Subject: Benchtop glue robot with two tables

Hello,

We sell dispensing equipment by catalogue to small electronics and assembly shops. Many still glue by hand. They need a desktop gantry glue dispensing robot with two tables, so that one person can load one table while the machine works on the other. We expect to sell 300 a year.

Travel should be 500 mm across both tables, 300 mm front to back over each, and 100 mm up and down, at 500 mm/s in the plane and 300 mm/s vertically. Each table carries 5 kg and the head 3 kg. Customers use trays of up to 170 x 130 mm and want to glue anywhere on them. The needle should return to a point within 0.05 mm.

It must take a standard 55 ml syringe barrel (26 mm across, Luer lock) and feed it at up to 6 bar from shop air of 4 to 10 bar on 6 mm tube. It runs on 230 V and about 350 W through a standard IEC lead. Our teach pendant plugs into a nine-pin D-sub socket (RS-232).

The machine stands on a bench 950 mm wide and 700 mm deep, under a shelf at 700 mm. Two people must be able to lift it, so 55 kg is the limit. Glue drips on it and gets wiped off with solvent.

An emergency stop must halt motion and glue, and releasing it must not restart anything. The head must not drop when power fails.

To reach our list price, the machine may cost us €2,200 at most, built and tested. Processes and suppliers are your choice.

Regards,
Product manager, dispensing equipment

## Design

Axes: x runs right from the machine's middle, y back from the front panel, z up from the bench.

**Two tables on one bench**

1. *Moving loads.* I estimate 1.3 kg for a bare table slide, 4.2 kg for the head on X and 1.0 kg for its vertical slide. With payloads that makes 6.3, 7.2 and 4.0 kg. Reaching 500 mm/s in 0.1 s means 5 m/s², so Y needs 6.3 x 5 = 32 N and X 7.2 x 5 = 36 N, plus friction. Z needs 4.0 x (9.8 + 5) = 59 N.

2. *Tables side by side.* A 150 mm table with 300 mm of travel sweeps 450 mm. Two in line would take 900 mm of a 700 mm bench. Side by side, their centres lie 310 mm apart, and each is 205 x 150 mm, which holds the tray with at least 10 mm to spare on every side.

3. *The bridge stands still and the tables move.* A moving bridge would carry its beam as well: 2,460 mm² x 680 mm of aluminium is 4.5 kg on top of the 7.2 kg head. It would also sweep over the table being loaded. With separate Y slides, the waiting table comes forward until its rear edge is 98 mm ahead of the syringe holder. That is still within a hand's reach of the needle and the running table, whose motors can push with up to 188 N and 157 N. Before release the machine needs an interlocked guard that keeps hands off both while the waiting table is loaded. The model doesn't have it, and it isn't costed. To be worked out are a screen between the tables, one ahead of the needle that still lets a loaded table through, a door for each table, and the switching that holds the open side's table still and keeps the head away from it while the other side runs. The bench leaves 95 mm in width and 105 mm in depth for guard and mains plug, and the shelf 70 mm in height.

**Speed without screws**

4. *Belts on X and Y.* A ball screw of 10 mm lead needs 3,000 rpm for 500 mm/s, where a stepper has little torque left. A 20-tooth pulley on a 3 mm pitch belt moves 60 mm a turn and needs 500 rpm. At 0.9 N m it gives 0.9 x 2π / 0.06 = 94 N, against the 32 and 36 N needed. Steppers without encoders save four feedback sets and serve the cost limit.

5. *A finer belt on Z.* Twenty teeth of 2 mm move 40 mm a turn, so 0.7 N m gives 109 N, rounded down, against 59 N. A belt doesn't hold a load by itself. The loaded slide pulls 39 N, or 0.25 N m at the shaft, and a spring-applied brake of 1.2 N m holds it when power fails.

6. *Belt tension.* Each strand is set to 105 N, above the rated thrust on X and Y, by a jack screw behind the idler fork. The two strands load the shaft with 210 N, so the motors have a 10 mm shaft in 6000 bearings.

7. *One set of slide parts.* Every axis has two MGN12 rails 56 mm apart, four blocks, and the same fork, jack block and belt clamp. A 50 N load at a table's side edge lies 74.5 mm outside the near rail and lifts the far one with 50 x 74.5 / 56 = 67 N, shared by two blocks. The 30 N head payload acts 113 mm ahead of the X rails' tops and gives a couple of 61 N between the rails.

**Keeping glue and fingers out**

8. *Covers with narrow slots.* The beam's cover leaves a 5 mm slot above and below. The X carriage reaches through with 3 mm arms, 1 mm clear on each side. The Z housing repeats this. On Y, the saddle's wings pass under the cover's skirts and risers carry the table, so nothing opens upwards. The deck is stainless steel, which stands solvent.

**A stiff, light frame**

9. *Extruded aluminium.* The beam's outer skins and lips alone give about 1.9 million mm⁴. The head's 71 N at mid-span bends them by 71 x 680³ / (48 x 69,000 x 1.9 million) = 0.004 mm. The same section in steel would add 8.6 kg to a 48 kg machine and break the weight limit.

10. *Location by dowels.* Cross members, columns and beam are dowelled. Each Y bed sits on milled pads, on a hole at the front and a slot at the rear, which set it square to X.

**Needle, air and stopping**

11. *Needle height.* Z's travel ends with the tip 1.5 mm above the table. A padded bolt stops it 0.3 mm lower and yields by up to 0.7 mm, which leaves 0.5 mm.

12. *Air.* A regulator that stops at 0.6 MPa feeds a 3/2 valve. When the valve closes, a venturi draws the glue back. All of it sits in a box on the left column, within reach of the operator.

13. *Stop.* The button's contact feeds brake, valve and relay coil. Pressing it sets the brake and vents the syringe at once; 0.1 s later the drivers lose their supply. X and Y have no brake: by then the board must have ramped them down, over 25 mm at 5 m/s², but its program isn't in the model yet. The relay holds itself, so it stays open until the home button is pressed.

14. *Cables.* Y leads stay inside the base and the Y units. The X motor's lead runs down the right column. Z's leads run up the left column and through a drag chain on the beam to a plug in the Z hood.

**How it is made, at 300 a year**

- Extrusion, eight profiles: side member, console, front panel, column, beam, Y bed, Y cover, Z body. Milling the beam from solid would start with 17.6 kg to leave 4.5 kg. Rail seats and their holes are cut in one set-up.
- Milling from 6061 plate and bar: carriages, tables, tool plate, syringe holder, cross members and belt parts. Sections stay open to the cutter.
- Laser-cut sheet, bent where needed: deck, beam and Z covers, hoods, tray, rear panel, air box. No special forming tools are needed.
- Turning: the idler axles.
- Circuit board: the motion board, on FR4.
- Bought: rails, motors, belts, pulleys, drivers, 24 V supply, chain, air parts, switches and syringe.

**Order of assembly and service**

1. Dowel and screw the side members to the cross members; fit the feet.
2. Fit console, front panel, side plates, rear panel and the tray with its electrics.
3. Build each Y unit on its bed, tension the belt, set the unit on its dowels, and fit its cover, end plates and table.
4. Fit the left column, push the X unit onto it, then fit the right column.
5. Fit beam cover, Z unit, drag chain, tool plate and air box.
6. Land the leads in the base from above and slide the three deck panels in from the rear.
7. Fit the syringe and set Z's stop bolt to the tip in use.

For service, four screws free the deck, and a belt can be changed with its carriage in place.

**Check against the brief**

- Two tables, one loaded while the other works: missed. The layout allows it, but it isn't safe for the hands until the guard of point 3 is worked out.
- Travel 500, 300 and 100 mm: met; the slides have just these ranges, and their stops lie beyond.
- Speed 500 and 300 mm/s: met by calculation, with 94 N against 36 N on X and 109 N against 59 N on Z.
- Payload 5 kg a table, 3 kg on the head: met by calculation, for the drives by the same figures and for the guides by point 7, as blocks of this size are rated in kilonewtons.
- Glue anywhere on a 170 x 130 mm tray: met; the needle covers 190 x 150 mm about each table's centre. The outer 7.5 mm of each table is out of reach.
- Return within 0.05 mm: to be tested. One pulse is 0.009 mm on X and Y at 6,400 pulses a turn.
- 55 ml barrel, 6 bar, 6 mm air tube, IEC inlet, pendant socket: met. Where the shop air is below 6 bar, the syringe gets no more than that. The parts list must still call for 10 bar at the inlets of regulator, needle valve and ejector.
- 350 W: the 24 V loads total 12.8 A x 24 V = 307 W, which at the supply's usual 88% efficiency draws 349 W. So near the limit, the mains draw is to be tested, and the drivers' current cut if it is over.
- Bench and shelf: met without the guard of point 3, at 832 mm wide (about 855 mm with the head at the far right, where its air tube swings out), about 595 mm deep without the mains plug, and 606 mm high with the tool plate at its lowest setting (about 630 mm at its highest).
- 55 kg: met by estimate without the guard of point 3, at 48 kg. With the guard, which may add 7 kg at most, it is still to be weighed.
- Glue and solvent: to be tested. Covers and the blocks' wipers are the slides' only seals, so it isn't liquid-tight. The stop button's head, mains rocker and gauge window are polycarbonate and the suck-back knob is ABS, which acetone attacks; they must change to nylon, the window to glass.
- Stop, no restart, no drop: provided for, but for the ramp of point 13; to be tested on each machine.
- €2,200: not costed; quotes for 300 a year, with guard, building and testing, must show it before release. Belts, steppers without encoders, shared slide parts and extrusions serve it.

Still open: a lost step goes unseen until the next homing, so the board must check its count at the home sensors after each tray. Thrust above the rated value, up to the holding force of 157 N (188 N on Z), can slacken a belt strand; the same check must show a jumped tooth. The Z stop protects the tip only if the user resets it after changing to a tip of another length; the manual must demand it. For one 3 to 7 mm longer a 16 mm bolt is needed, as the 12 mm one has only 6 mm of thread in its block; it isn't in the parts list yet. A tip longer than that takes a longer bolt still.

design.py (build123d, millimetres) builds the pieces and their assembly, and ends with product, the parts list, where each made piece names the folder of its shop programs. Its other words: bodies: what moves as one, the first standing still; joins: how the copies of a body hold; joints: a tree, each at 0 in the pose drawn; loops: pins that close a linkage; couples: gears, screws, belts and cables; cables: drawn only; order: each copy with the way it comes from, and how far; show: about six seconds of the product at work; carries: the load of its use; yearly: how many are made in a year; spec: the ratings, loads, sizes and flows of such a product; drives: what moves each axis; tools: tool points with their payload. Part 1 of 4:

FILE: design.py
"""Benchtop gantry glue dispenser with two tables: X 500, Y1 and Y2 300, Z 100."""
import math
from collections import defaultdict, namedtuple
from functools import cache

from build123d import *


# ---------------------------------------------------------------- standard sizes
PITCH = {3: 0.5, 4: 0.7, 5: 0.8, 6: 1, 8: 1.25}
CLEAR = {3: 3.4, 4: 4.5, 5: 5.5, 6: 6.6, 8: 9}
COUNTERBORE = {3: (6, 3), 4: (7.5, 4.5), 5: (10, 5.2)}
COUNTERSINK = {3: 6.72, 4: 8.96}  # ISO 10642
CLINCH_HOLE = {3: 4.2, 4: 5.4}
WASHER_T, LOCK_WASHER_T = 0.8, 0.5  # ISO 7089 and DIN 6798, for M4
KEY_HOLE = 10.5  # lets an M6 cap screw through an outer wall
LEAD_IN, RUN_OUT, REAM_STOCK, REAM_RUN_OUT = 0.5, 3, 0.2, 1  # a tap's run-out is in pitches
PRESS, SLIP = 0.02, 0.03  # a reamed hole under or over its dowel
MOTOR_W, MOTOR_HOLES, MOTOR_PILOT, MOTOR_FLANGE = 56.4, 47.14, 38.1, 5  # NEMA 23
MOTOR_L, Z_MOTOR_L, BRAKE_L, MOTOR_LEAD = 64, 56, 40, 56
SHAFT_D, SHAFT_L, SHAFT_FLAT, SHAFT_STEP = 10, 25, 0.5, 2.5  # the heavy shaft, in bearings 6000, bears both belt strands
RAIL_W, RAIL_H, RAIL_PITCH, RAIL_END, RAIL_FOOT = 12, 8, 25, 10, 3.5  # MGN12
BLOCK_L, BLOCK_W, GUIDE_H, BLOCK_HOLES, BLOCK_THREAD = 34.7, 27, 13, (15, 20), 3.5  # MGN12C

# ---------------------------------------------------------------- base
BASE_W, BASE_Z, DECK_Z = 680, 15, 131
BASE_D = 570
HALF = BASE_W / 2
SIDE_W, SLOT_W, REBATE = 30, 8, 4
INNER = HALF - SIDE_W
SHEET, DECK_T, PLATE_T, WALL = 1.5, 2, 2, 4
DECK_PLAY, BED_PAD = 0.3, 88  # the deck's three panels slide in under the edges of the Y beds, which stand on pads
DECK_SEAT = DECK_Z - DECK_T - DECK_PLAY
CONSOLE_D, NOSE, NOSE_TOP, NOSE_LOW, CHIN_Z, CONSOLE_T, SLOPE = 45, 10, 92, 69, 58, 3, 45
BROW_Y = DECK_Z - NOSE_TOP - NOSE
PANEL_T, PANEL_TOP = 2.5, 62
PANEL_FOOT, SIDE_FLOOR, FOOT_D, SEAM = 5.5, 8, 30, 0.5
BUTTON_X, STOP_X, BUTTON_UP, BUTTON_HOLE, STOP_HOLE = (-160, 119, 171, 275), 223, 30, 19, 16
SOCKET_AT, SOCKET_SCREWS = (-257, 38), 25  # DE-9
SOCKET_SHELL, SOCKET_CUT, SOCKET_H, JACK_SCREW_H = (16.3, 7.9, 2.5), (20.5, 11.4, 3.3), 6, 4.8  # IEC 60807-3, shell size 1, female, mounted from behind
SOCKET_WALL = SOCKET_H - JACK_SCREW_H
ROCKER_AT, ROCKER_CUT = (234, 37), (30, 22)
CONSOLE_PORTS, PANEL_PORT = [(33, 124.5), (-4, 82)], (5.5, 20)
PAD_Z = (35, 95)  # tapping pads in the side members
SIDE_SCREWS = [(y, z) for y in (80, 420) for z in reversed(PAD_Z)]
CROSS_Y, CROSS_W, CROSS_H, CROSS_Z, CROSS_DOWELS = (130, 350, 480), 20, 39.5, (97, 112), 12
DECK_SCREW_X = 70
FEET = [(x * (HALF - SIDE_W / 2), y) for x in (-1, 1) for y in (115, 515)]
TRAY_Y, PANEL_SCREW_X, PANEL_SCREW_Y, REAR_SCREW_Y = (60, 230, 400, 558), (-180, 0, 180), 15, 560
TRAY_Z = BASE_Z - SHEET
TRAY_SCREWS = [(x * (HALF - SIDE_W / 2), y) for x in (-1, 1) for y in TRAY_Y] + [(x, y) for x in PANEL_SCREW_X for y in (PANEL_SCREW_Y, REAR_SCREW_Y)]
REAR_SCREWS = [(x * (HALF - WALL), z) for x in (-1, 1) for z in PAD_Z]
REAR_W, REAR_FLANGE, REAR_FLANGE_W = 686, 20, 612
FAN_AT, FAN_W, FAN_T, FAN_HOLES = (0, 72), 60, 25, 50
INLET_AT, INLET_CUT, INLET_HOLES = (262, 65), (27.5, 31.5), 36  # IEC 60320 C14 with fuse
FAN_SLOTS = [(FAN_AT[0] + x, FAN_AT[1], 2 * round(math.sqrt(29**2 - x * x))) for x in range(-24, 25, 6)]
VENT_SLOTS = [(x, 75, 50) for x in range(-50, 51, 10)]  # air comes in through the tray, behind the console
VENT_W = 4

# ---------------------------------------------------------------- electrics on the tray
SUPPLY_AT, SUPPLY_SIZE, SUPPLY_HOLES = (215, 255), (115, 215, 30), (50, 150)
DRIVER_X, DRIVER_Y, DRIVER_SIZE, DRIVER_HOLES = {"Z": -245, "Y1": -63, "Y2": 63, "X": 210}, 415, (118, 75.5, 34), 112
RELAY_AT, RELAY_HOLES = (58, 302), 60
BUS_AT, BUS_HOLES = (-35, 302), 78
# Each earth point is a bare pad, 12 across, that is masked from anodising and powder; a serrated washer lies between it and the lug.
EARTH_STUDS = {"inlet": (215, 505), "rear": (282, 505), "front": (278, 85)}  # on the tray; the incoming earth has a stud and nut of its own
REAR_EARTH_AT, FRONT_EARTH_AT, CONSOLE_EARTH_AT, CROSS_EARTH_AT = (295, 100), (278, PANEL_SCREW_Y), (300, CONSOLE_PORTS[1][1]), (283, 116)
CONSOLE_PAD = 2  # y of the rib behind the console's nose
MAINS_SADDLES, BRIDGE_SADDLES = [(288.5, y) for y in (270, 400)], [(-281, y) for y in CROSS_Y[1:]]
BOARD_AT, BOARD_SIZE, BOARD_T, STANDOFF_L = (0, 205), (170, 110), 1.6, 10
BOARD_HOLES = [(x, y) for x in (-79, 79) for y in (-49, 49)] + [(x, y) for x in (-27, 27) for y in (-38, 38)]
# a header's shroud reaches end past its outer pins, front and back across them, and high; top is that of the mated plug
Series = namedtuple("Series", "name amps pitch pin hole end front back high top")
XH = Series("XH", 3, 2.5, 0.8, 1, 2.45, 3.4, 2.35, 7, 10)  # JST XH
PH = Series("PH", 2, 2, 0.5, 0.75, 1.95, 2.8, 1.7, 6, 8)  # JST PH
VH = Series("VH", 10, 3.96, 1.5, 1.7, 2.92, 5.2, 4.5, 11, 16.5)  # JST VH, shrouded
VH_PEG, VH_PEG_D, VH_PEG_HOLE = (-1.5, 3.4), 1.3, 1.45  # from pin 1
HEADER_ROW = 48
# Along the front edge only leads with one pin-out share a plug: buttons 2 ways, fan 3, pendant 4, stop 5; the relay's coil has the smaller series,
# and the two leads that bring 24 V the larger. The stop contact lies on its two outer pins, which no shorter plug can bridge.
FRONT_PLUGS = {**{f"button {k}": (2, XH) for k in (1, 2, 3, 4)}, "stop": (5, XH), "coil": (2, PH), "fan": (3, XH), "supply": (2, VH), "switched": (2, VH)}
Header = namedtuple("Header", "ways x y series", defaults=[XH])
HEADERS = {"brake": Header(2, -69, HEADER_ROW), "valve": Header(2, -59, HEADER_ROW),
           **{f"{axis} home": Header(3, -47 + 12 * k, HEADER_ROW) for k, axis in enumerate(("Z", "X", "Y1", "Y2"))},
           **{f"{axis} step": Header(6, 7 + 19 * k, HEADER_ROW) for k, axis in enumerate(DRIVER_X)},
           "pendant": Header(4, -62, -HEADER_ROW),
           **{name: Header(ways, -42 + 13 * k, -HEADER_ROW, series) for k, (name, (ways, series)) in enumerate(FRONT_PLUGS.items())}}

# ---------------------------------------------------------------- bridge
COLUMN_W, COLUMN_Y, TOP_Z = 35, 450, 498
COLUMN_GROOVES = (460, 560)
COLUMN_SCREWS, COLUMN_DOWELS = [(y, z) for y in (468, 552) for z in PAD_Z], [(510, z) for z in PAD_Z]
CAP_SCREW_X, CAP_SCREW_Y = 28, (458, 512)  # x from the column's inner face
BEAM_H = 102
BEAM_Z = TOP_Z - BEAM_H / 2
BEAM_FLOOR_Y, BEAM_REAR_Y = 496, 545
BEAM_BACK = BEAM_FLOOR_Y - BEAM_REAR_Y
BEAM_PORTS = [(v, w) for v in (-42.5, 42.5) for w in (-5.5, BEAM_BACK + 5.5)]
BEAM_DOWELS = [(-34.5, -5.5), (34.5, -5.5)]
LIP_V, LIP_W = 46, 45  # the beam's lips come forward to the cover and leave two slots of 5, too narrow for a finger
BEAM_COVER, BEAM_COVER_SCREWS = (748, 82), (726, 32)
BEAM_COVER_T = 3
DUCT_Y, DUCT_Z, DUCT_D, DUCT_TOP_Z, DUCT_TOP_D, LEAD_HOLE = 524, 65, 30, 482, 22, 10.5  # cable ways
BUSH_BORE, BUSH_HEAD, BUSH_BARB = 8, 12, 11.3
CHAIN_SLOT = (-326, 22, 19)  # in the beam's top: x, length, width

# ---------------------------------------------------------------- the three kinds of slide
# Each has its own frame: u along the travel toward the motor, v across, w up from the floor of the belt channel.
FLOOR, CHANNEL, RAIL_V, SEAT_EDGE, SHOULDER = 5, 18, 28, 42.5, 1
# Belts are tensioned to 105 N a strand. The short strand takes up to 98 % of X's and Y's rated 94 N and 93 % of Z's 109 N, and so stays taut;
# 210 N on the motor's shaft bend it by 47 MPa (Z: 61 MPa) and give its front bearing 90,000 hours at 500 rpm.
BELT_W, BELT_MID, WHEEL_L, TEETH = 15, 12, 18, 20
Belt = namedtuple("Belt", "name pitch wheel_d flange_d back groove depth bore bearing")
HTD = Belt("3M", 3, 18.34, 23, 1.2, 2, 1.2, 10, 624)
GT = Belt("2GT", 2, 12.22, 18, 0.6, 1.5, 0.75, 8, 684)
Stage = namedtuple("Stage", "name seat idler motor rail_from rail_l low travel length block pose home belt")
X_STAGE = Stage("X", 13, -288.5, 295, -310, 620, -250, 500, 100, 31, -28, -1, HTD)
Y_STAGE = Stage("Y", 5, 51.5, 485, 59, 420, 119, 300, 100, 31, 229, -1, HTD)
Z_STAGE = Stage("Z", 5, 51, 251, 50, 195, 102, 100, 72, 18, 164, 1, GT)
CARRIAGE_T, TUNNEL_V, CLAMP_TOP = 6, 14, 21.5
CLAMP_L, CLAMP_H, CLAMP_OUT, CLAMP_IN, CLAMP_DEEP = 38, 19.5, 3, 10.8, 17
CLAMP_V, CLAMP_THREAD, CLAMP_PILOT = -6.5, 7.5, 1.8
CLAMP_SCREWS, KEEPER_SCREWS = [(-13.5, CLAMP_V), (13.5, CLAMP_V)], [(-7, CLAMP_V), (7, CLAMP_V)]
# At home the X guide blocks run past the idler fork; it clears them however it is locked in its slots.
FORK_W, FORK_H, FORK_LEG, FORK_GAP, FORK_NOSE, FORK_THROAT, FORK_WEB, FORK_TAIL, TAIL_H = 25, 24, 2.5, 19.2, 6, 13, 18, 34, 10.5
LOCK_U, LOCK_V, TAKE_UP, JACK_U, JACK_T, JACK_L, JACK_W, JACK_H = -26, 8.5, 4, -43, 8, 28, 6, 11.5
AXLE_D, AXLE_PLAY, AXLE_HEAD, AXLE_HEAD_T, COLLAR_D, COLLAR_T = 4, 0.03, 5.5, 0.8, 5.6, 0.5
OVERTRAVEL, BUFFER_D, BUFFER_L, BUFFER_W, EDGE_V = 3, 8, 8, 15.5, 38.3
END_STOP_L, END_STOP_H, END_STOP_T, END_STOP_FOOT, END_STOP_SCREW = 18, 19, 7, 10, 11.5
# Z's travel ends with the tip 1.5 over the tables. Its lower stop is a bolt that is set to the tip in use:
# it touches 0.3 further down and its pad gives 0.7 under the loaded slide at top speed, so the tip stays 0.5 clear.
STOP_GAP, STOP_HEAD, STOP_PAD, STOP_SHANK = 0.3, 3, 2, 12
SENSOR_V, SENSOR_U, SENSOR_HOLES, SENSOR_EAR, SENSOR_END = 35.5, 15.5, [(8, -3.5), (8, 3.5)], 4, 12.5
FLAG_T, FLAG_L, FLAG_H, FLAG_FOOT, FLAG_HOLES, FLAG_DROP = 1, 18, 10, 16, (6.5, 12.5), 7

# ---------------------------------------------------------------- Y units
Y_X, Y_FRONT, Y_W, Y_H, END_T = 155, 46, 125, 32, 5
Y_L, BED_W, RIB_TOP = 514, 102, 9
Y_START = Y_FRONT + END_T
Y_TOP = Y_H - FLOOR
SKIRT_W = 10
BED_PORTS, COVER_PORTS = [(-46.5, 5), (46.5, 5)], [(-57, 22), (57, 22)]
Y_LEAD_U, BED_SLOT = 28, 6.5
RISER_V, RISER_T, RISER_H, WING_LOW, WING_TOP = 69.5, 10, 23, 2, 8
RISER_FOOT_U, TABLE_SCREW_U = 40, 30
RISER_DOWEL_U = 42
TABLE_SIZE, TABLE_CORNER = (150, 205, 9), 5
TABLE_GRID = [(u, v) for u in (-66, -22, 22, 66) for v in (-30, 30)]  # M4
TABLE_DOWELS = [(-44, 0), (44, 0)]

# ---------------------------------------------------------------- head
HEAD_X = X_STAGE.pose
X_PLATE_T, ARM_T, ARM_V, ARM_OUT, ARM_FLANGE = 8, 3, 50, 55, 8
Z_BACK_Y = 442
Z_LOW, Z_L, Z_W, Z_CAP_T = 306, 291, 104, 9
Z_FRONT, Z_WALL = 32, 3
Z_LIP_V, Z_COVER_W, Z_COVER_SCREW_V = 46, 82, 15.5
Z_PORTS = [(-44, 0.5), (44, 0.5)]
Z_MOUNT_U = [BEAM_Z + v - Z_LOW for v in (-ARM_V, ARM_V)]
Z_LEAD_U = 283
SLIDER_W, BAR_FOOT, BAR_FOOT_T, BAR_WEB, BAR_OUT, BAR_FLANGE = 90, 31, 5, 3, 55, 8
BAR_SCREWS = [(u, 36.5) for u in (-18, 18)]
TOOL_W = Z_FRONT + 1 + BAR_FLANGE
TOOL_SIZE, TOOL_TOP, TOOL_V, TOOL_FIRST, TOOL_PITCH = (208, 114, 8), 41, 49, 26, 36.5
TOOL_ROWS = [TOOL_FIRST - k * TOOL_PITCH for k in range(4)]
HOOD_LOW, HOOD_HIGH, HOOD_RETURN, HOOD_FRONT_U, HOOD_REAR_U = -35, 46.5, 17, 26, 23.5  # about the motor
HOOD_PORTS, LID_PORTS = ([(u, v) for u in (-28.5, upper) for v in (-41, 41)] for upper in (20, 17))
Z_HOOD_L, CHAIN_WINDOW = 104, 42
COUPLER_L, COUPLER_W, COUPLER_H, COUPLER_HOLES, COUPLER_PLUG = 24, 19, 10, 26, 8  # ten ways at a pitch of 3
X_HOOD_SIZE, X_HOOD_BRIM, X_HOOD_SCREWS, HOOD_VENT_L = (76, 66, 25), 96, (40, 84), 44

# ---------------------------------------------------------------- syringe; heights from the barrel's shoulder
SHOULDER_Z, BARREL_D, BARREL_BORE, BARREL_L, LUER_D = 269, 26, 22.6, 171, 11  # 55 ml barrel, Luer lock
HOLDER_W, RING_FRONT, RING_LOW, RING_T, NOSE_W, NOSE_FRONT, TAPER_H = 35, 18.5, 65, 9, 21, 13, 19
HOLDER_BACK, HOLDER_T, NOSE_MOUTH = 26, 8, 15.2  # the cap's wings, 24 long, turn clear of the tool plate; the nose's mouth finds the Luer collar
RING_CORNER = 7
HOLDER_SCREWS = (41, 57)
NEEDLE_Y = Z_BACK_Y - FLOOR - TOOL_W - TOOL_SIZE[2] - HOLDER_BACK
TIP_L = 29.5

# ---------------------------------------------------------------- drag chain
LINK_PITCH, LINK_H, LINKS, BRACKET_L, BRACKET_HOLE = 21, 20, 34, 29, (22, 6)
LINK_W, LINK_INSIDE, LINK_BAR, LINK_BEND = 29, 20, 2.5, 32
LYING = 15  # these links never leave the beam
CHAIN_START, CHAIN_END = (-283, TOP_Z + LINK_H / 2), (34, Z_LOW + Z_STAGE.motor + HOOD_HIGH - SHEET - LINK_H / 2)

# ---------------------------------------------------------------- air box; its origin is its lower front corner at the column
BOX_W, BOX_H, BOX_Y = 80, 206, 445
BOX_D, BOX_RETURN, BOX_GAP, BOX_RELIEF = 100, 16, 0.5, 1
BOX_AT = (-HALF - COLUMN_W, BOX_Y, TOP_Z - BOX_H)
GAUGE_Z, SUCK_Z, REGULATOR_Z = 155, 104, 53
GAUGE_D, SUCK_D, REGULATOR_D, BULKHEAD_D, SILENCER_D = 41, 12, 30, 14, 9.7  # necks; the silencer's is G1/8
OUTLET_AT, AIR_IN_AT, SILENCER_AT = (-52, 35), (-25, 65), (-54, 35)
BOX_SCREWS, BOX_HANG = [(52, 178), (80, 38)], (-14, 80)
LID_SCREWS = [(y, z) for y in (10.5, BOX_D - 10.5) for z in (20, BOX_H - 20)]
VALVE_AT, VALVE_HOLES, VALVE_LEAD = (-59, 143), (-9, 9), (87, 173)
EAR_W, EAR_Y = 24, (456, 535)


# ================================================================ sketch and feature helpers
AXES = {"X": Vector(1, 0, 0), "Y": Vector(0, 1, 0), "Z": Vector(0, 0, 1)}
CUT = Mode.SUBTRACT


def normal(side):
    return AXES[side[1]] * (1 if side[0] == "+" else -1)


def on(side, level, spot):
    """The point of a face that looks to side; spot holds the other two coordinates in the order x, y, z."""
    spot = list(spot)
    spot.insert("XYZ".index(side[1]), level)
    return Vector(*spot)


def grid(a, b, at=(0, 0)):
    return [(at[0] + i * a / 2, at[1] + j * b / 2) for i in (-1, 1) for j in (-1, 1)]


def pair(a, at=(0, 0)):
    return [(at[0] + i * a / 2, at[1]) for i in (-1, 1)]


def rectangle(a0, a1, b0, b1, r=0):
    return [(a0, b0, r), (a1, b0, r), (a1, b1, r), (a0, b1, r)]


def centred(a, b, r=0, at=(0, 0)):
    return rectangle(at[0] - a / 2, at[0] + a / 2, at[1] - b / 2, at[1] + b / 2, r)


def both_sides(half):
    """A whole outline from its right half."""
    return half + [(-c[0], *c[1:]) for c in reversed(half)]


def segments(corners):
    """Lines (start, end) and arcs (start, middle, end) of an outline of corners (a, b) or (a, b, radius)."""
    turns = []
    for before, corner, after in zip(corners[-1:] + corners[:-1], corners, corners[1:] + corners[:1]):
        c = Vector(*corner[:2])
        if len(corner) < 3 or not corner[2]:
            turns.append((c,))
            continue
        a, b = (Vector(*before[:2]) - c).normalized(), (Vector(*after[:2]) - c).normalized()
        half = math.acos(a.dot(b)) / 2
        leg = corner[2] / math.tan(half)
        turns.append((c + a * leg, c + (a + b).normalized() * corner[2] * (1 / math.sin(half) - 1), c + b * leg))
    out = []
    for turn, following in zip(turns, turns[1:] + turns[:1]):
        if len(turn) == 3:
            out.append(turn)
        if (following[0] - turn[-1]).length > 1e-6:
            out.append((turn[-1], following[0]))
    return out


def profile(outline, *voids):
    with BuildSketch() as sketch:
        for corners in (outline, *voids):
            with BuildLine():
                for part in segments(corners):
                    Line(*part) if len(part) == 2 else ThreePointArc(*part)
            make_face(mode=Mode.ADD if corners is outline else CUT)
    return sketch.sketch


def prism(axis, start, end, outline, *voids, mode=Mode.ADD):
    """Extrudes an outline along an axis; its corners hold the other two coordinates in the order x, y, z."""
    plane = {"X": Plane.YZ.offset(start), "Y": Plane.XZ.offset(-start), "Z": Plane.XY.offset(start)}[axis]
    extrude(plane * profile(outline, *voids), amount=abs(end - start), dir=AXES[axis] * math.copysign(1, end - start), mode=mode)


def rounds(side, level, spots, d, length, mode=Mode.ADD):
    """Round bosses that stand on a face."""
    with Locations(*[Plane(on(side, level, s), z_dir=normal(side)) for s in spots]):
        Cylinder(d / 2, length, align=(Align.CENTER, Align.CENTER, Align.MIN), mode=mode)


Drilling = namedtuple("Drilling", "kind side level spot d depth mouth blind")
hole_table = []  # every hole of the piece being built, for its drilling program


def sink(side, level, spots, d, depth, mouth=0):
    """Cuts round holes into a face; mouth is the diameter of a 90 degree countersink."""
    with Locations(*[Plane(on(side, level, s), z_dir=normal(side)) for s in spots]):
        Cylinder(d / 2, depth, align=(Align.CENTER, Align.CENTER, Align.MAX), mode=CUT)
        if mouth:
            Cone(d / 2, mouth / 2, (mouth - d) / 2, align=(Align.CENTER, Align.CENTER, Align.MAX), mode=CUT)


def drill(side, level, spots, d, depth, mouth=0, kind="drill", blind=False):
    hole_table.extend(Drilling(kind, side, level, s, d, depth, mouth, blind) for s in spots)
    sink(side, level, spots, d, depth, mouth)


def tap(side, level, spots, m, depth, blind=False):
    drill(side, level, spots, m, depth, kind="tap", blind=blind)
    if blind:
        sink(side, level, spots, m - PITCH[m], depth + RUN_OUT * PITCH[m])


def counterbore(side, level, spots, m, depth):
    drill(side, level, spots, CLEAR[m], depth)
    drill(side, level, spots, *COUNTERBORE[m], kind="recess", blind=True)


def countersink(side, level, spots, m, depth):
    drill(side, level, spots, CLEAR[m], depth, COUNTERSINK[m])


def ream(side, level, spots, d, depth, blind=False, run_out=REAM_RUN_OUT):
    drill(side, level, spots, d, depth, d + 2 * LEAD_IN, "ream", blind)
    if blind and run_out:
        sink(side, level, spots, d - REAM_STOCK, depth + run_out)


def spin(corners, mode=Mode.ADD):
    """Revolves an outline of (radius, z) about Z."""
    revolve(Plane.XZ * profile(corners), Axis.Z, mode=mode)


def hexagon(flats):
    return [(flats / math.sqrt(3) * math.cos(k * math.pi / 3), flats / math.sqrt(3) * math.sin(k * math.pi / 3)) for k in range(6)]


def ring_of(r, count):
    return [(r * math.cos(2 * math.pi * (k + 0.5) / count), r * math.sin(2 * math.pi * (k + 0.5) / count)) for k in range(count)]


# ================================================================ base
def side_member_section(side):
    """Across (x from the inner face, z): a T-slot on top, a rebate for the deck and two tapping pads."""
    mid, top, skin = SIDE_W / 2, DECK_Z, SIDE_W - WALL
    slot = [(mid + a, top - b) for a, b in both_sides([(SLOT_W / 2, 0), (SLOT_W / 2, 3), (SLOT_W, 3), (SLOT_W, 9)])]
    outline = [(0, BASE_Z, 0.5), (SIDE_W, BASE_Z, 0.5), (SIDE_W, top, 0.5), *slot, (REBATE, top), (REBATE, DECK_SEAT), (0, DECK_SEAT)]
    pads = [c for z in PAD_Z for c in ((skin, z - 8), (skin - WALL, z - 8), (skin - WALL, z + 8), (skin, z + 8))]
    void = [(WALL, BASE_Z + SIDE_FLOOR, 1), (skin, BASE_Z + SIDE_FLOOR, 1), *pads, (skin, top - 13, 1), (WALL, top - 13, 1)]
    return [[(side * c[0], *c[1:]) for c in loop] for loop in (outline, void)]


def cross_dowels(y, top):
    """The two dowels in an end of a cross member whose pads lie at top."""
    return pair(CROSS_DOWELS, (y, sum(CROSS_Z) / 2 - DECK_Z + top))


def side_member(side):
    out, inward = ("+X", "-X")[::side]
    with BuildPart() as member:
        prism("Y", CONSOLE_D, BASE_D, *side_member_section(side))
        cross = [(y, z) for y in CROSS_Y for z in CROSS_Z]
        drill(inward, 0, cross, CLEAR[6], WALL)
        ream(inward, 0, [s for y in CROSS_Y for s in cross_dowels(y, DECK_Z)], 4 + SLIP, WALL)
        drill(out, side * SIDE_W, cross, KEY_HOLE, 2 * WALL)
        tap(out, side * SIDE_W, COLUMN_SCREWS, 6, 2 * WALL)
        tap(out, side * SIDE_W, SIDE_SCREWS, 4, 2 * WALL)
        ream(out, side * SIDE_W, COLUMN_DOWELS, 6 - PRESS, 5, blind=True)
        for face, level in ((out, side * SIDE_W), (inward, 0)):
            drill(face, level, [(DUCT_Y, DUCT_Z)], DUCT_D, WALL, DUCT_D + 2 * LEAD_IN)
        tap("-Z", BASE_Z, [(side * SIDE_W / 2, y) for y in TRAY_Y], 4, SIDE_FLOOR)
        tap("-Z", BASE_Z, [(side * SIDE_W / 2, y) for _, y in FEET[:2]], 8, SIDE_FLOOR)
        tap("+Y", BASE_D, [(side * (SIDE_W - WALL), z) for z in PAD_Z], 4, 8, blind=True)
    return member.part


@cache
def make_side_member_left():
    return side_member(-1)


@cache
def make_side_member_right():
    return side_member(1)


DECK_MIDDLE, DECK_SIDE = Y_X - BED_PAD / 2, (Y_X + BED_PAD / 2, INNER + REBATE)
DECK_SIDE_X = sum(DECK_SIDE) / 2
DECK_SEATS = [(-INNER, -DECK_SIDE[0]), (-DECK_MIDDLE, DECK_MIDDLE), (DECK_SIDE[0], INNER)]
DECK_SCREWS = [-DECK_SIDE_X, -DECK_SCREW_X, DECK_SCREW_X, DECK_SIDE_X]


@cache
def make_cross_member():
    """Two milled pads, at z = 0, carry the Y beds; the deck lies between and beside them. It is left bare, and earths the deck"""
    seat = DECK_SEAT - DECK_Z
    with BuildPart() as bar:
        prism("X", -INNER, INNER, rectangle(-CROSS_W / 2, CROSS_W / 2, -CROSS_H, 0))
        for x0, x1 in DECK_SEATS:
            prism("X", x0, x1, rectangle(-CROSS_W / 2, CROSS_W / 2, seat, 0), mode=CUT)
        tap("+Z", 0, [s for x in (-Y_X, Y_X) for s in pair(2 * EDGE_V, (x, 0))], 4, 12, blind=True)
        ream("+Z", 0, pair(2 * Y_X), 5 - PRESS, 7.5, blind=True)
        tap("+Z", seat, [(x, 0) for x in DECK_SCREWS], 4, 8, blind=True)
        tap("+Y", CROSS_W / 2, [(CROSS_EARTH_AT[0], CROSS_EARTH_AT[1] - DECK_Z)], 4, 7, blind=True)
        for side, level in (("-X", -INNER), ("+X", INNER)):
            tap(side, level, [(0, z - DECK_Z) for z in CROSS_Z], 6, 14, blind=True)
            ream(side, level, cross_dowels(0, 0), 4 - PRESS, 6, blind=True, run_out=0)
    return bar.part


CONSOLE_FACE = [(BROW_Y, DECK_Z, 6), (-NOSE, NOSE_TOP, 6), (-NOSE, NOSE_LOW, 8), (-2, CHIN_Z)]
CONSOLE_SECTION = [(CONSOLE_D, DECK_Z), *CONSOLE_FACE,
                   (-0.3, CHIN_Z), (-0.3, PANEL_TOP + SEAM), (PANEL_T + 0.3, PANEL_TOP + SEAM), (PANEL_T + 0.3, CHIN_Z), (5, CHIN_Z), (5, 65),  # groove for the front panel
                   (-3.4, 65), (-7, 70), (-7, 77), (CONSOLE_PAD, 77, 0.5), (CONSOLE_PAD, 87, 0.5), (-7, 87), (-7, 90.76),  # lower screw port and earth pad
                   (29, 126.76), (29, 120.5, 2), (37, 120.5, 2), (37, DECK_Z - CONSOLE_T), (CONSOLE_D, DECK_Z - CONSOLE_T)]  # upper screw port
NECK_PLAY = 0.2
SLOPE_FACE = Pos(0, -NOSE, NOSE_TOP) * Rot(SLOPE, 0, 0) * Pos(0, BUTTON_UP, 0)


@cache
def make_console():
    with BuildPart() as console:
        prism("X", -HALF, HALF, CONSOLE_SECTION)
        with BuildSketch(Plane(SLOPE_FACE)):
            with Locations(*[(x, 0) for x in BUTTON_X]):
                Circle((BUTTON_HOLE + NECK_PLAY) / 2)
            with Locations((STOP_X, 0)):
                Circle((STOP_HOLE + NECK_PLAY) / 2)
        extrude(amount=-CONSOLE_T - 1, mode=CUT)
        for side, level in (("-X", -HALF), ("+X", HALF)):
            tap(side, level, CONSOLE_PORTS, 4, 8, blind=True)
        tap("+Y", CONSOLE_PAD, [CONSOLE_EARTH_AT], 4, 6.5, blind=True)
    return console.part


PANEL_SECTION = [(0, BASE_Z, 0.5), (21, BASE_Z), (21, BASE_Z + PANEL_FOOT), (9.5, BASE_Z + PANEL_FOOT), (9.5, 24, 2), (PANEL_T, 24), (PANEL_T, PANEL_TOP), (0, PANEL_TOP)]


def d_shape(w, h, r, at=(0, 0)):
    """The outline of a D-sub shell, w over its rounded corners, with flanks of 10 degrees."""
    lean, corner = h * math.tan(math.radians(10)), w / 2 + r / math.tan(math.radians(40)) - r
    return [(at[0] + a, at[1] + b, r) for a, b in both_sides([(corner - lean, -h / 2), (corner, h / 2)])]


PANEL_WINDOWS = [d_shape(*SOCKET_CUT, SOCKET_AT), centred(*ROCKER_CUT, 2, ROCKER_AT)]
SOCKET_POCKET = centred(34, 15, 3.5, SOCKET_AT)  # thins the panel from behind, so that a plug seats fully


@cache
def make_front_panel():
    with BuildPart() as panel:
        prism("X", -HALF, HALF, PANEL_SECTION)
        for window in PANEL_WINDOWS:
            prism("Y", 0, PANEL_T, window, mode=CUT)
        prism("Y", SOCKET_WALL, PANEL_T, SOCKET_POCKET, mode=CUT)
        drill("-Y", 0, pair(SOCKET_SCREWS, SOCKET_AT), 3.1, PANEL_T)
        tap("-Z", BASE_Z, [(x, PANEL_SCREW_Y) for x in PANEL_SCREW_X] + [FRONT_EARTH_AT], 4, PANEL_FOOT)
        for side, level in (("-X", -HALF), ("+X", HALF)):
            tap(side, level, [PANEL_PORT], 4, 8, blind=True)
    return panel.part


SIDE_PLATE_OUTLINE = [(0, BASE_Z), (COLUMN_Y - SEAM, BASE_Z), (COLUMN_Y - SEAM, DECK_Z), *CONSOLE_FACE, (0, CHIN_Z - 3)]


@cache
def make_side_plate():
    with BuildPart() as plate:
        prism("Z", 0, SHEET, SIDE_PLATE_OUTLINE)
        drill("+Z", SHEET, [*CONSOLE_PORTS, PANEL_PORT, *SIDE_SCREWS], CLEAR[4], SHEET)
    return plate.part


def deck_panel(wide, screws):
    """With its screws out it slides off to the rear, and opens the base from above for wiring and service; its seams lie under the Y beds"""
    with BuildPart() as panel:
        prism("Z", 0, DECK_T, rectangle(SEAM - wide / 2, wide / 2 - SEAM, CONSOLE_D + SEAM, BASE_D + SHEET, 1.5))
        drill("+Z", DECK_T, [(x, CROSS_Y[-1]) for x in screws], CLEAR[4], DECK_T)
    return panel.part


@cache
def make_deck():
    return deck_panel(2 * DECK_MIDDLE, (-DECK_SCREW_X, DECK_SCREW_X))


@cache
def make_deck_side():
    return deck_panel(DECK_SIDE[1] - DECK_SIDE[0], (0,))


DRIVER_SCREWS = [s for x in DRIVER_X.values() for s in pair(DRIVER_HOLES, (x, DRIVER_Y))]
TRAY_NUTS = DRIVER_SCREWS + pair(RELAY_HOLES, RELAY_AT) + pair(BUS_HOLES, BUS_AT)
STANDOFFS = [(BOARD_AT[0] + x, BOARD_AT[1] + y) for x, y in BOARD_HOLES]


@cache
def make_tray():
    """Carries the electrics; its notches let it down past the feet"""
    edge, root, half = HALF - 1, FEET[-1][0] - FOOT_D / 2 - 1, FOOT_D / 2 + 2
    notches = [c for _, y in FEET[:2] for c in ((edge, y - half, 2), (root, y - half, 3), (root, y + half, 3), (edge, y + half, 2))]
    with BuildPart() as tray:
        prism("Z", 0, SHEET, both_sides([(edge, 7, 3), *notches, (edge, BASE_D - 2, 3)]))
        drill("+Z", SHEET, TRAY_SCREWS + grid(*SUPPLY_HOLES, SUPPLY_AT), CLEAR[4], SHEET)
        drill("+Z", SHEET, FEET, CLEAR[8], SHEET)
        drill("+Z", SHEET, TRAY_NUTS + STANDOFFS, CLINCH_HOLE[3], SHEET)
        drill("+Z", SHEET, list(EARTH_STUDS.values()), 4, SHEET)
        for x, y, length in VENT_SLOTS:
            prism("Z", 0, SHEET, centred(VENT_W, length, VENT_W / 2, (x, y)), mode=CUT)
    return tray.part


REAR_RELIEF = (2, 4.5)
REAR_WINDOWS = [centred(*INLET_CUT, 1, INLET_AT)] + [centred(VENT_W, length, VENT_W / 2, (x, z)) for x, z, length in FAN_SLOTS]
REAR_HOLES = {CLEAR[4]: REAR_SCREWS + grid(FAN_HOLES, FAN_HOLES, FAN_AT), CLEAR[3]: pair(INLET_HOLES, INLET_AT), 4: [REAR_EARTH_AT]}


def rear_outline(low):
    """Seen from the front; its middle, which is bent in as a flange, reaches down to low, and the deck passes over its top."""
    a, (wide, high) = REAR_FLANGE_W / 2, REAR_RELIEF
    return both_sides([(a, low), (a, BASE_Z + high), (a + wide, BASE_Z + high), (a + wide, BASE_Z), (REAR_W / 2, BASE_Z, 2), (REAR_W / 2, DECK_Z, 2),
                       (DECK_SIDE[1] + SEAM, DECK_Z), (DECK_SIDE[1] + SEAM, DECK_SEAT - DECK_PLAY)])


@cache
def make_rear_panel():
    """With the fan's grille and the mains inlet"""
    t, top, tip = SHEET, BASE_Z + 2 * SHEET + 0.5, SHEET - REAR_FLANGE
    with BuildPart() as panel:
        prism("Y", 0, t, rear_outline(top), *REAR_WINDOWS)
        prism("X", -REAR_FLANGE_W / 2, REAR_FLANGE_W / 2, [(t, top), (0, top), (0, BASE_Z + t, t), (tip, BASE_Z + t), (tip, BASE_Z), (t, BASE_Z, 2 * t)])
        for d, spots in REAR_HOLES.items():
            drill("+Y", t, spots, d, t)
        drill("-Z", BASE_Z, [(x, REAR_SCREW_Y - BASE_D) for x in PANEL_SCREW_X], CLINCH_HOLE[4], t)
    return panel.part


# ================================================================ bridge
def column_section(side):
    """Across (x from the inner face, y): two grooves in each wide face, two screw ports for the cap."""
    w, skin, port = COLUMN_W, COLUMN_W - WALL, CAP_SCREW_X - 4
    grooves = [c for y in COLUMN_GROOVES for c in ((0, y - 1.5), (1, y), (0, y + 1.5))]
    outline = [(0, COLUMN_Y, 1), (w, COLUMN_Y, 1), *[(w - a, y) for a, y in grooves], (w, BASE_D, 1), (0, BASE_D, 1), *grooves[::-1]]
    front, middle = CAP_SCREW_Y
    void = [(WALL, COLUMN_Y + WALL, 1), (port - 5, COLUMN_Y + WALL), (port - 5, front + 4, 1), (skin, front + 4),
            (skin, middle - 4), (port, middle - 4, 2), (port, middle + 4, 2), (skin, middle + 4), (skin, BASE_D - WALL, 1), (WALL, BASE_D - WALL, 1)]
    return [[(side * c[0], *c[1:]) for c in loop] for loop in (outline, void)]


BEAM_SCREWS, BEAM_PINS = ([(BEAM_FLOOR_Y - w, BEAM_Z + v) for v, w in spots] for spots in (BEAM_PORTS, BEAM_DOWELS))
X_SENSOR_LEAD = (BEAM_FLOOR_Y - X_STAGE.seat - BUSH_HEAD / 2 - SEAM, BEAM_Z - SENSOR_V)
X_MOTOR_LEAD = (BEAM_FLOOR_Y + FLOOR + MOTOR_LEAD, BEAM_Z)


def column(side):
    out, inward = ("+X", "-X")[::side]
    with BuildPart() as post:
        prism("Z", BASE_Z, TOP_Z, *column_section(side))
        drill(inward, 0, COLUMN_SCREWS + BEAM_SCREWS, CLEAR[6], WALL)
        drill(out, side * COLUMN_W, COLUMN_SCREWS + BEAM_SCREWS, KEY_HOLE, WALL)
        ream(inward, 0, COLUMN_DOWELS, 6 + SLIP, WALL)
        ream(inward, 0, BEAM_PINS, 5 + SLIP, WALL)
        drill(inward, 0, [(DUCT_Y, DUCT_Z)], DUCT_D, WALL, DUCT_D + 2 * LEAD_IN)
        tap("-Y", COLUMN_Y, [(side * (x - HALF), z) for x, z in grid(*BEAM_COVER_SCREWS, (0, BEAM_Z))[2:]], 4, 12)
        tap("+Z", TOP_Z, [(side * CAP_SCREW_X, y) for y in CAP_SCREW_Y], 4, 8, blind=True)
        if side > 0:
            drill(inward, 0, [X_MOTOR_LEAD], LEAD_HOLE, WALL)
        else:
            drill(inward, 0, [(DUCT_Y, DUCT_TOP_Z)], DUCT_TOP_D, WALL, DUCT_TOP_D + 2 * LEAD_IN)
            drill(inward, 0, [X_SENSOR_LEAD], LEAD_HOLE, WALL)
            tap(out, -COLUMN_W, [(BOX_Y + y, BOX_AT[2] + z) for y, z in BOX_SCREWS], 4, WALL)
            drill(out, -COLUMN_W, [(BOX_Y + VALVE_LEAD[0], BOX_AT[2] + VALVE_LEAD[1])], LEAD_HOLE, WALL)
    return post.part


@cache
def make_column_left():
    return column(-1)


@cache
def make_column_right():
    return column(1)


@cache
def make_column_cap():
    with BuildPart() as cap:
        prism("Z", 0, PLATE_T, rectangle(0, COLUMN_W, COLUMN_Y, BASE_D, 1))
        drill("+Z", PLATE_T, [(CAP_SCREW_X, y) for y in CAP_SCREW_Y], CLEAR[4], PLATE_T)
    return cap.part


@cache
def make_hanger_cap():
    """The left column's cap; the air box hangs from its ear."""
    ear = -COLUMN_W - EAR_W
    with BuildPart() as cap:
        prism("Z", 0, PLATE_T, [(0, COLUMN_Y, 1), (0, BASE_D, 1), (-COLUMN_W, BASE_D, 1), (-COLUMN_W, EAR_Y[1], 2), (ear, EAR_Y[1], 3),
                                (ear, EAR_Y[0], 3), (-COLUMN_W, EAR_Y[0], 2), (-COLUMN_W, COLUMN_Y, 1)])
        drill("+Z", PLATE_T, [(-CAP_SCREW_X, y) for y in CAP_SCREW_Y], CLEAR[4], PLATE_T)
        drill("+Z", PLATE_T, [(BOX_HANG[0] - COLUMN_W, BOX_Y + BOX_HANG[1])], CLEAR[3], PLATE_T)
    return cap.part


# ================================================================ what all slides share
def rail_screws(stage):
    holes = list(range(RAIL_END, stage.rail_l, RAIL_PITCH))
    return [(stage.rail_from + u, v) for v in (-RAIL_V, RAIL_V) for u in holes[:-1:2] + holes[-1:]]


def block_screws(stage):
    return [s for at in grid(2 * stage.block, 2 * RAIL_V) for s in grid(*BLOCK_HOLES, at)]


def end_stop_screws(stage):
    reach = stage.length / 2 + OVERTRAVEL + BUFFER_L + END_STOP_SCREW
    return [(u, -stage.home * EDGE_V) for u in (stage.low - reach, stage.low + stage.travel + reach)]


def sensor_at(stage):
    end = stage.low + stage.travel * (stage.home > 0)
    return end + stage.home * (stage.length / 2 + SENSOR_U), stage.home * SENSOR_V


def belt_back(belt):
    return belt.wheel_d / 2 + belt.back


def seat_edges():
    """The first rail lies against its shoulder; the second has room to be set parallel."""
    shoulder = RAIL_V - RAIL_W / 2
    return [(shoulder, SEAT_EDGE), (-SEAT_EDGE, -shoulder + 0.5)]


def machine_bed(stage, start, end, seat_t, motor_t):
    """Rail seats, and the holes for rails, end stops, sensor, tensioner and motor."""
    for v0, v1 in seat_edges():
        prism("Z", stage.seat, stage.seat + SHOULDER, rectangle(start, end, v0, v1), mode=CUT)
    u, v = sensor_at(stage)
    tap("+Z", stage.seat, rail_screws(stage) + [(u + stage.home * a, v + b) for a, b in SENSOR_HOLES], 3, seat_t)
    tap("+Z", stage.seat, end_stop_screws(stage), 4, seat_t)
    tap("+Z", 0, [(stage.idler + a, b) for a in (LOCK_U, JACK_U) for b in (-LOCK_V, LOCK_V)], 4, FLOOR)
    drill("-Z", -FLOOR, [(stage.motor, 0)], MOTOR_PILOT, FLOOR + 0.5, MOTOR_PILOT + 2 * LEAD_IN, "bore", blind=True)
    tap("-Z", -FLOOR, grid(MOTOR_HOLES, MOTOR_HOLES, (stage.motor, 0)), 4, motor_t)


def clamp_screws(stage):
    return [(u, belt_back(stage.belt) + v) for u, v in CLAMP_SCREWS]


def machine_carriage(stage, thick):
    """The holes for guide blocks, belt clamp and flag."""
    under = stage.seat + GUIDE_H
    counterbore("+Z", under + thick, block_screws(stage), 3, thick)
    countersink("+Z", under + thick, clamp_screws(stage), 3, under + thick - CLAMP_TOP)
    ream("-Z", CLAMP_TOP, [(0, belt_back(stage.belt) + CLAMP_V)], 4 + SLIP, under + thick - CLAMP_TOP)
    tap("+X" if stage.home > 0 else "-X", stage.home * stage.length / 2, [(stage.home * (SENSOR_V - v), under + CARRIAGE_T / 2) for v in FLAG_HOLES], 3, 6, blind=True)


CLAMP_OUTLINE = rectangle(-CLAMP_L / 2, CLAMP_L / 2, -CLAMP_IN, CLAMP_OUT)


@cache
def make_belt_clamp():
    """Screwed under the toothed plate, its wall at y = 0 backs both ends of the belt, which are pushed in from above: the slot is too narrow for their teeth to leave the grooves.
    Unscrewed, clamp and plate drop off their pilot and pass between the guide blocks, so the carriage stays on for a belt change."""
    with BuildPart() as clamp:
        prism("X", -CLAMP_L / 2, CLAMP_L / 2, [(-CLAMP_IN, -CLAMP_H), (CLAMP_OUT, -CLAMP_H), (CLAMP_OUT, -SEAM), (LEAD_IN, -SEAM), (0, -SEAM - LEAD_IN), (0, -CLAMP_DEEP), (-CLAMP_IN, -CLAMP_DEEP)])
        countersink("-Z", -CLAMP_H, KEEPER_SCREWS, 3, CLAMP_H - CLAMP_DEEP)
    return clamp.part


def grip_grooves(belt):
    count = CLAMP_L // (2 * belt.pitch) * 2
    return [(k - (count - 1) / 2) * belt.pitch for k in range(count)]


def toothed_outline(belt):
    return rectangle(-CLAMP_L / 2, CLAMP_L / 2, -CLAMP_IN, -belt.back)


def toothed_plate(belt):
    """Its grooves take six teeth or more of each end of the belt; a dowel in its top pilots it into the carriage and carries the thrust."""
    with BuildPart() as plate:
        prism("Z", -CLAMP_DEEP, 0, toothed_outline(belt))
        for u in grip_grooves(belt):
            prism("Z", -CLAMP_DEEP, 0, rectangle(u - belt.groove / 2, u + belt.groove / 2, -belt.back - belt.depth, belt.groove, belt.groove / 2), mode=CUT)
        tap("+Z", 0, CLAMP_SCREWS, 3, CLAMP_THREAD + 1.5, blind=True)
        ream("+Z", 0, [(0, CLAMP_V)], 4 - PRESS, 10 - CLAMP_PILOT, blind=True)
        tap("-Z", -CLAMP_DEEP, KEEPER_SCREWS, 3, 7, blind=True)
    return plate.part


@cache
def make_toothed_plate_3m():
    return toothed_plate(HTD)


@cache
def make_toothed_plate_2gt():
    return toothed_plate(GT)


FORK_SLOTS = [centred(CLEAR[4] + TAKE_UP, CLEAR[4], CLEAR[4] / 2, (LOCK_U, v)) for v in (-LOCK_V, LOCK_V)]


@cache
def make_idler_fork():
    low, high = FORK_LEG, FORK_LEG + FORK_GAP
    with BuildPart() as fork:
        prism("Y", -FORK_W / 2, FORK_W / 2, [(-FORK_TAIL, 0), (FORK_NOSE, 0), (FORK_NOSE, FORK_H), (-FORK_WEB, FORK_H), (-FORK_WEB, TAIL_H), (-FORK_TAIL, TAIL_H)])
        ream("+Z", FORK_H, [(0, 0)], AXLE_D, FORK_H)
        drill("-Z", 0, [(0, 0)], AXLE_HEAD + 0.5, AXLE_HEAD_T + 0.1, kind="recess", blind=True)
        prism("Y", -FORK_W / 2, FORK_W / 2, [(-FORK_THROAT, low), (FORK_NOSE - LEAD_IN, low), (FORK_NOSE, low - LEAD_IN), (FORK_NOSE, high + LEAD_IN), (FORK_NOSE - LEAD_IN, high), (-FORK_THROAT, high)], mode=CUT)
        for slot in FORK_SLOTS:
            prism("Z", 0, TAIL_H, slot, mode=CUT)
        tap("-X", -FORK_TAIL, [(0, JACK_W)], 4, 12, blind=True)
    return fork.part


@cache
def make_jack_block():
    with BuildPart() as block:
        prism("Z", 0, JACK_H, centred(JACK_T, JACK_L))
        drill("+Z", JACK_H, [(0, -LOCK_V), (0, LOCK_V)], CLEAR[4], JACK_H)
        drill("+X", JACK_T / 2, [(0, JACK_W)], CLEAR[4], JACK_T)
    return block.part


END_STOP_OUTLINE = rectangle(0, END_STOP_L, -BUFFER_D / 2, BUFFER_D / 2)


@cache
def make_end_stop():
    """Carries a buffer on its face at x = 0; the edge of the rail seat keeps it from turning."""
    with BuildPart() as block:
        prism("Z", 0, END_STOP_H, END_STOP_OUTLINE)
        prism("Z", END_STOP_FOOT, END_STOP_H, rectangle(END_STOP_T, END_STOP_L, -BUFFER_D / 2, BUFFER_D / 2), mode=CUT)
        drill("+Z", END_STOP_FOOT, [(END_STOP_SCREW, 0)], CLEAR[4], END_STOP_FOOT)
        tap("-X", 0, [(0, BUFFER_W)], 3, END_STOP_T)
    return block.part


@cache
def make_idler_axle():
    """Slides through fork and idler from below, up to its head, which the channel's floor then shuts in."""
    r, top = (AXLE_D - AXLE_PLAY) / 2, FORK_H - 0.1
    with BuildPart() as axle:
        spin([(0, 0), (AXLE_HEAD / 2, 0), (AXLE_HEAD / 2, AXLE_HEAD_T), (r, AXLE_HEAD_T), (r, top - LEAD_IN), (r - LEAD_IN, top), (0, top)])
    return axle.part


@cache
def make_flag():
    """Its foot lies on the carriage's end at x = 0; its blade runs into the home sensor."""
    t = FLAG_T
    with BuildPart() as flag:
        prism("Z", -FLAG_DROP, FLAG_H - FLAG_DROP, [(0, -FLAG_FOOT), (t, -FLAG_FOOT), (t, -t / 2, t), (FLAG_L, -t / 2), (FLAG_L, t / 2), (0, t / 2, 2 * t)])
        drill("+X", t, [(-v, 0) for v in FLAG_HOLES], CLEAR[3], t)
    return flag.part

# ================================================================ X axis
def beam_section():
    """Across (v, w): two cells under the rails, the belt channel between them, and a cable duct behind."""
    edge, face, skin = BEAM_H / 2, X_STAGE.seat + SHOULDER, BEAM_H / 2 - WALL
    outline = both_sides([(edge, BEAM_BACK, 1), (edge, LIP_W, 2), (LIP_V, LIP_W, 1), (LIP_V, face, 1), (CHANNEL, face), (CHANNEL, 0)])
    port, boss = 37, 29.5
    duct = both_sides([(port, BEAM_BACK + WALL), (port, BEAM_BACK + 11, 3), (skin, BEAM_BACK + 11), (skin, -11), (boss, -11, 3), (boss, -FLOOR)])
    return outline, duct, rectangle(CHANNEL + 3, skin, 0, 7, 0.4), rectangle(-skin, -CHANNEL - 3, 0, 7, 0.4)


MOTOR_OPENING = centred(58, 58, 6.5, (X_STAGE.motor, 0))
CHAIN_OPENING = centred(*CHAIN_SLOT[1:], 4.5, (CHAIN_SLOT[0], BEAM_FLOOR_Y - DUCT_Y))


@cache
def make_beam():
    with BuildPart() as beam:
        prism("X", -HALF, HALF, *beam_section())
        machine_bed(X_STAGE, -HALF, HALF, 6, FLOOR)
        prism("Z", BEAM_BACK, BEAM_BACK + WALL, MOTOR_OPENING, mode=CUT)
        tap("-Z", BEAM_BACK, grid(*X_HOOD_SCREWS, (X_STAGE.motor, 0)), 4, 11)
        prism("Y", BEAM_H / 2 - WALL, BEAM_H / 2, CHAIN_OPENING, mode=CUT)
        tap("+Y", BEAM_H / 2, [(CHAIN_START[0] - BRACKET_HOLE[0], BEAM_FLOOR_Y - DUCT_Y + k * BRACKET_HOLE[1]) for k in (-1, 1)], 3, WALL)
        for side, level in (("-X", -HALF), ("+X", HALF)):
            tap(side, level, BEAM_PORTS, 6, 14, blind=True)
            ream(side, level, BEAM_DOWELS, 5 - PRESS, 8, blind=True, run_out=0)
    return beam.part


BEAM_COVER_OUTLINE = centred(*BEAM_COVER, 1)


@cache
def make_beam_cover():
    with BuildPart() as cover:
        prism("Z", 0, BEAM_COVER_T, BEAM_COVER_OUTLINE)
        drill("+Z", BEAM_COVER_T, grid(*BEAM_COVER_SCREWS), CLEAR[4], BEAM_COVER_T)
    return cover.part


X_UNDER, ARM_TIP = X_STAGE.seat + GUIDE_H, BEAM_FLOOR_Y - Z_BACK_Y
X_PAD = (belt_back(HTD) - CLAMP_IN - 1, belt_back(HTD) + CLAMP_OUT)
ARM_EDGE = LIP_V - 1
ARM_IN, ARM_NECK = ARM_EDGE - ARM_T, ARM_TIP - ARM_FLANGE
X_CARRIAGE_SECTION = both_sides([(ARM_EDGE, X_UNDER), (ARM_EDGE, ARM_NECK), (ARM_OUT, ARM_NECK), (ARM_OUT, ARM_TIP), (ARM_IN, ARM_TIP), (ARM_IN, X_UNDER + X_PLATE_T)])


@cache
def make_x_carriage():
    """A channel, milled all over, whose thin arms pass the slots above and below the beam's cover; the pad on its back carries the belt clamp"""
    end = X_STAGE.length / 2
    with BuildPart() as carriage:
        prism("X", -end, end, X_CARRIAGE_SECTION)
        prism("Z", CLAMP_TOP, X_UNDER, rectangle(-CLAMP_L / 2, CLAMP_L / 2, *X_PAD))
        machine_carriage(X_STAGE, X_PLATE_T)
        tap("+Z", ARM_TIP, grid(2 * EDGE_V, 2 * ARM_V), 4, ARM_FLANGE)
        ream("+Z", ARM_TIP, [(0, -ARM_V), (0, ARM_V)], 4 - PRESS, 5, blind=True)
    return carriage.part


HOOD_RELIEF, HOOD_NOTCH = 2 * SHEET + BOX_RELIEF, SHEET + BOX_GAP  # the corner notches let the punch in between the returns
CHAIN_SCREWS = [(HEAD_X - CHAIN_END[0] + BRACKET_HOLE[0], Z_BACK_Y - DUCT_Y + k * BRACKET_HOLE[1]) for k in (-1, 1)]
COUPLER_SCREWS = [(0, Z_BACK_Y - DUCT_Y + k * COUPLER_HOLES / 2) for k in (-1, 1)]


@cache
def make_z_hood():
    """A folded saddle over the Z motor, open below, with returns for the Z body and the lid; it takes the drag chain's moving end"""
    t, bend, side, long = SHEET, 2 * SHEET, Z_W / 2, Z_HOOD_L
    across = both_sides([(side, HOOD_LOW), (side, HOOD_HIGH, bend)]) + both_sides([(t - side, HOOD_LOW), (t - side, HOOD_HIGH - t, t)])
    with BuildPart() as hood:
        prism("Z", -long, 0, [(u, v, *r) for v, u, *r in across])
        for face, way, top in ((0, -1, HOOD_FRONT_U), (-long, 1, HOOD_REAR_U)):
            prism("X", HOOD_LOW, top, rectangle(-side, side, face, face + way * bend), mode=CUT)
            prism("X", top, top + t, rectangle(-side, side, face, face + way * HOOD_RELIEF), mode=CUT)
            for k in (-1, 1):
                prism("Z", face, face + way * HOOD_NOTCH, rectangle(HOOD_HIGH - HOOD_RELIEF, HOOD_HIGH, k * (side - HOOD_RELIEF), k * side), mode=CUT)
                prism("X", HOOD_LOW, top, [(k * v, face + way * z, r) for v, z, r in ((side, bend + t, 0), (side, 0, bend), (side - HOOD_RETURN, 0, 0), (side - HOOD_RETURN, t, 0), (side - t, t, t), (side - t, bend + t, 0))])
        prism("Y", -side, HOOD_RELIEF - side, rectangle(HOOD_REAR_U, HOOD_HIGH, -long, CHAIN_WINDOW - long), mode=CUT)
        drill("+X", HOOD_HIGH, CHAIN_SCREWS + COUPLER_SCREWS, CLEAR[3], t)
        drill("+Z", 0, HOOD_PORTS, CLINCH_HOLE[4], t)
        drill("-Z", -long, LID_PORTS, CLINCH_HOLE[4], t)
    return hood.part


X_HOOD_VENTS = [centred(HOOD_VENT_L, VENT_W, VENT_W / 2, (0, v)) for v in range(-20, 21, 8)]
X_HOOD_LEAD = X_MOTOR_LEAD[0] - BEAM_REAR_Y


@cache
def make_x_hood():
    """A folded hat over the X motor, with slots that let its heat out"""
    t, bend, brim, high = SHEET, 2 * SHEET, X_HOOD_BRIM / 2, X_HOOD_SIZE[2]
    end, side = X_HOOD_SIZE[0] / 2, X_HOOD_SIZE[1] / 2
    with BuildPart() as hood:
        prism("X", bend - end, end - bend, both_sides([(brim, t), (side, t, t), (side, high, bend)]) + both_sides([(-brim, 0), (t - side, 0, bend), (t - side, high - t, t)]))
        prism("Y", bend - side, side - bend, both_sides([(end, BOX_GAP), (end, high, bend)]) + both_sides([(t - end, BOX_GAP), (t - end, high - t, t)]))
        for slot in X_HOOD_VENTS:
            prism("Z", high - t, high, slot, mode=CUT)
        drill("+X", end, [(0, X_HOOD_LEAD)], LEAD_HOLE, t)
        drill("+Z", t, grid(*X_HOOD_SCREWS), CLEAR[4], t)
    return hood.part


@cache
def make_hood_lid():
    """With slots that let the motor's heat out"""
    with BuildPart() as lid:
        prism("Z", 0, SHEET, rectangle(HOOD_LOW, HOOD_HIGH, -Z_W / 2, Z_W / 2, 2 * SHEET), *[centred(HOOD_VENT_L, VENT_W, VENT_W / 2, (0, v)) for v in range(-24, 25, 8)])
        drill("+Z", SHEET, LID_PORTS, CLEAR[4], SHEET)
    return lid.part


# ================================================================ Y axes
def bed_section(stock=0):
    """Across (v, w); stock is what is faced off its underside."""
    return both_sides([(BED_W / 2, -FLOOR - stock, stock), (BED_W / 2, RIB_TOP, 1), (SEAT_EDGE + 0.5, RIB_TOP, 1), (SEAT_EDGE + 0.5, Y_STAGE.seat + SHOULDER),
                       (CHANNEL, Y_STAGE.seat + SHOULDER), (CHANNEL, 0)])


BED_DOWEL_SLOT = centred(BED_SLOT, 5 + SLIP, (5 + SLIP) / 2, (CROSS_Y[-1] - Y_START, 0))
BED_SCREWS = [(y - Y_START, v) for y in CROSS_Y for v in (-EDGE_V, EDGE_V)]


@cache
def make_y_bed():
    """Carries rails, motor and tensioner of one table; a hole on the front cross member's dowel and a slot on the rear one's set it square to X"""
    thick = Y_STAGE.seat + FLOOR
    with BuildPart() as bed:
        prism("X", 0, Y_L, bed_section())
        machine_bed(Y_STAGE, 0, Y_L, thick, thick + SHOULDER)
        counterbore("+Z", Y_STAGE.seat, BED_SCREWS, 4, thick)
        ream("-Z", -FLOOR, [(CROSS_Y[0] - Y_START, 0)], 5 + SLIP, FLOOR)
        prism("Z", -FLOOR, 0, BED_DOWEL_SLOT, mode=CUT)
        drill("+Z", Y_STAGE.seat, [(Y_LEAD_U, -SENSOR_V)], LEAD_HOLE, thick)
        drill("+Z", Y_STAGE.seat, [(Y_LEAD_U, -SENSOR_V)], BUSH_HEAD, thick - WALL, kind="recess", blind=True)
        for side, level in (("-X", 0), ("+X", Y_L)):
            tap(side, level, BED_PORTS, 4, 9, blind=True)
    return bed.part


Y_COVER_SECTION = both_sides([(53.5, Y_TOP - 2), (53.5, 18.5, 2), (Y_W / 2 - 2, 18.5), (Y_W / 2 - 2, SKIRT_W, 0.5), (Y_W / 2, SKIRT_W, 0.5), (Y_W / 2, Y_TOP, 1.5)])


@cache
def make_y_cover():
    with BuildPart() as cover:
        prism("X", 0, Y_L, Y_COVER_SECTION)
        for side, level in (("-X", 0), ("+X", Y_L)):
            tap(side, level, COVER_PORTS, 3, 8, blind=True)
    return cover.part


END_OUTLINE = both_sides([(Y_W / 2, -FLOOR), (Y_W / 2, Y_TOP, 1.5)])


@cache
def make_y_end_plate():
    with BuildPart() as plate:
        prism("Z", 0, END_T, END_OUTLINE)
        drill("+Z", END_T, BED_PORTS, CLEAR[4], END_T)
        drill("+Z", END_T, COVER_PORTS, CLEAR[3], END_T)
    return plate.part


UNDER = Y_STAGE.seat + GUIDE_H
WING_V = RISER_V + RISER_T / 2
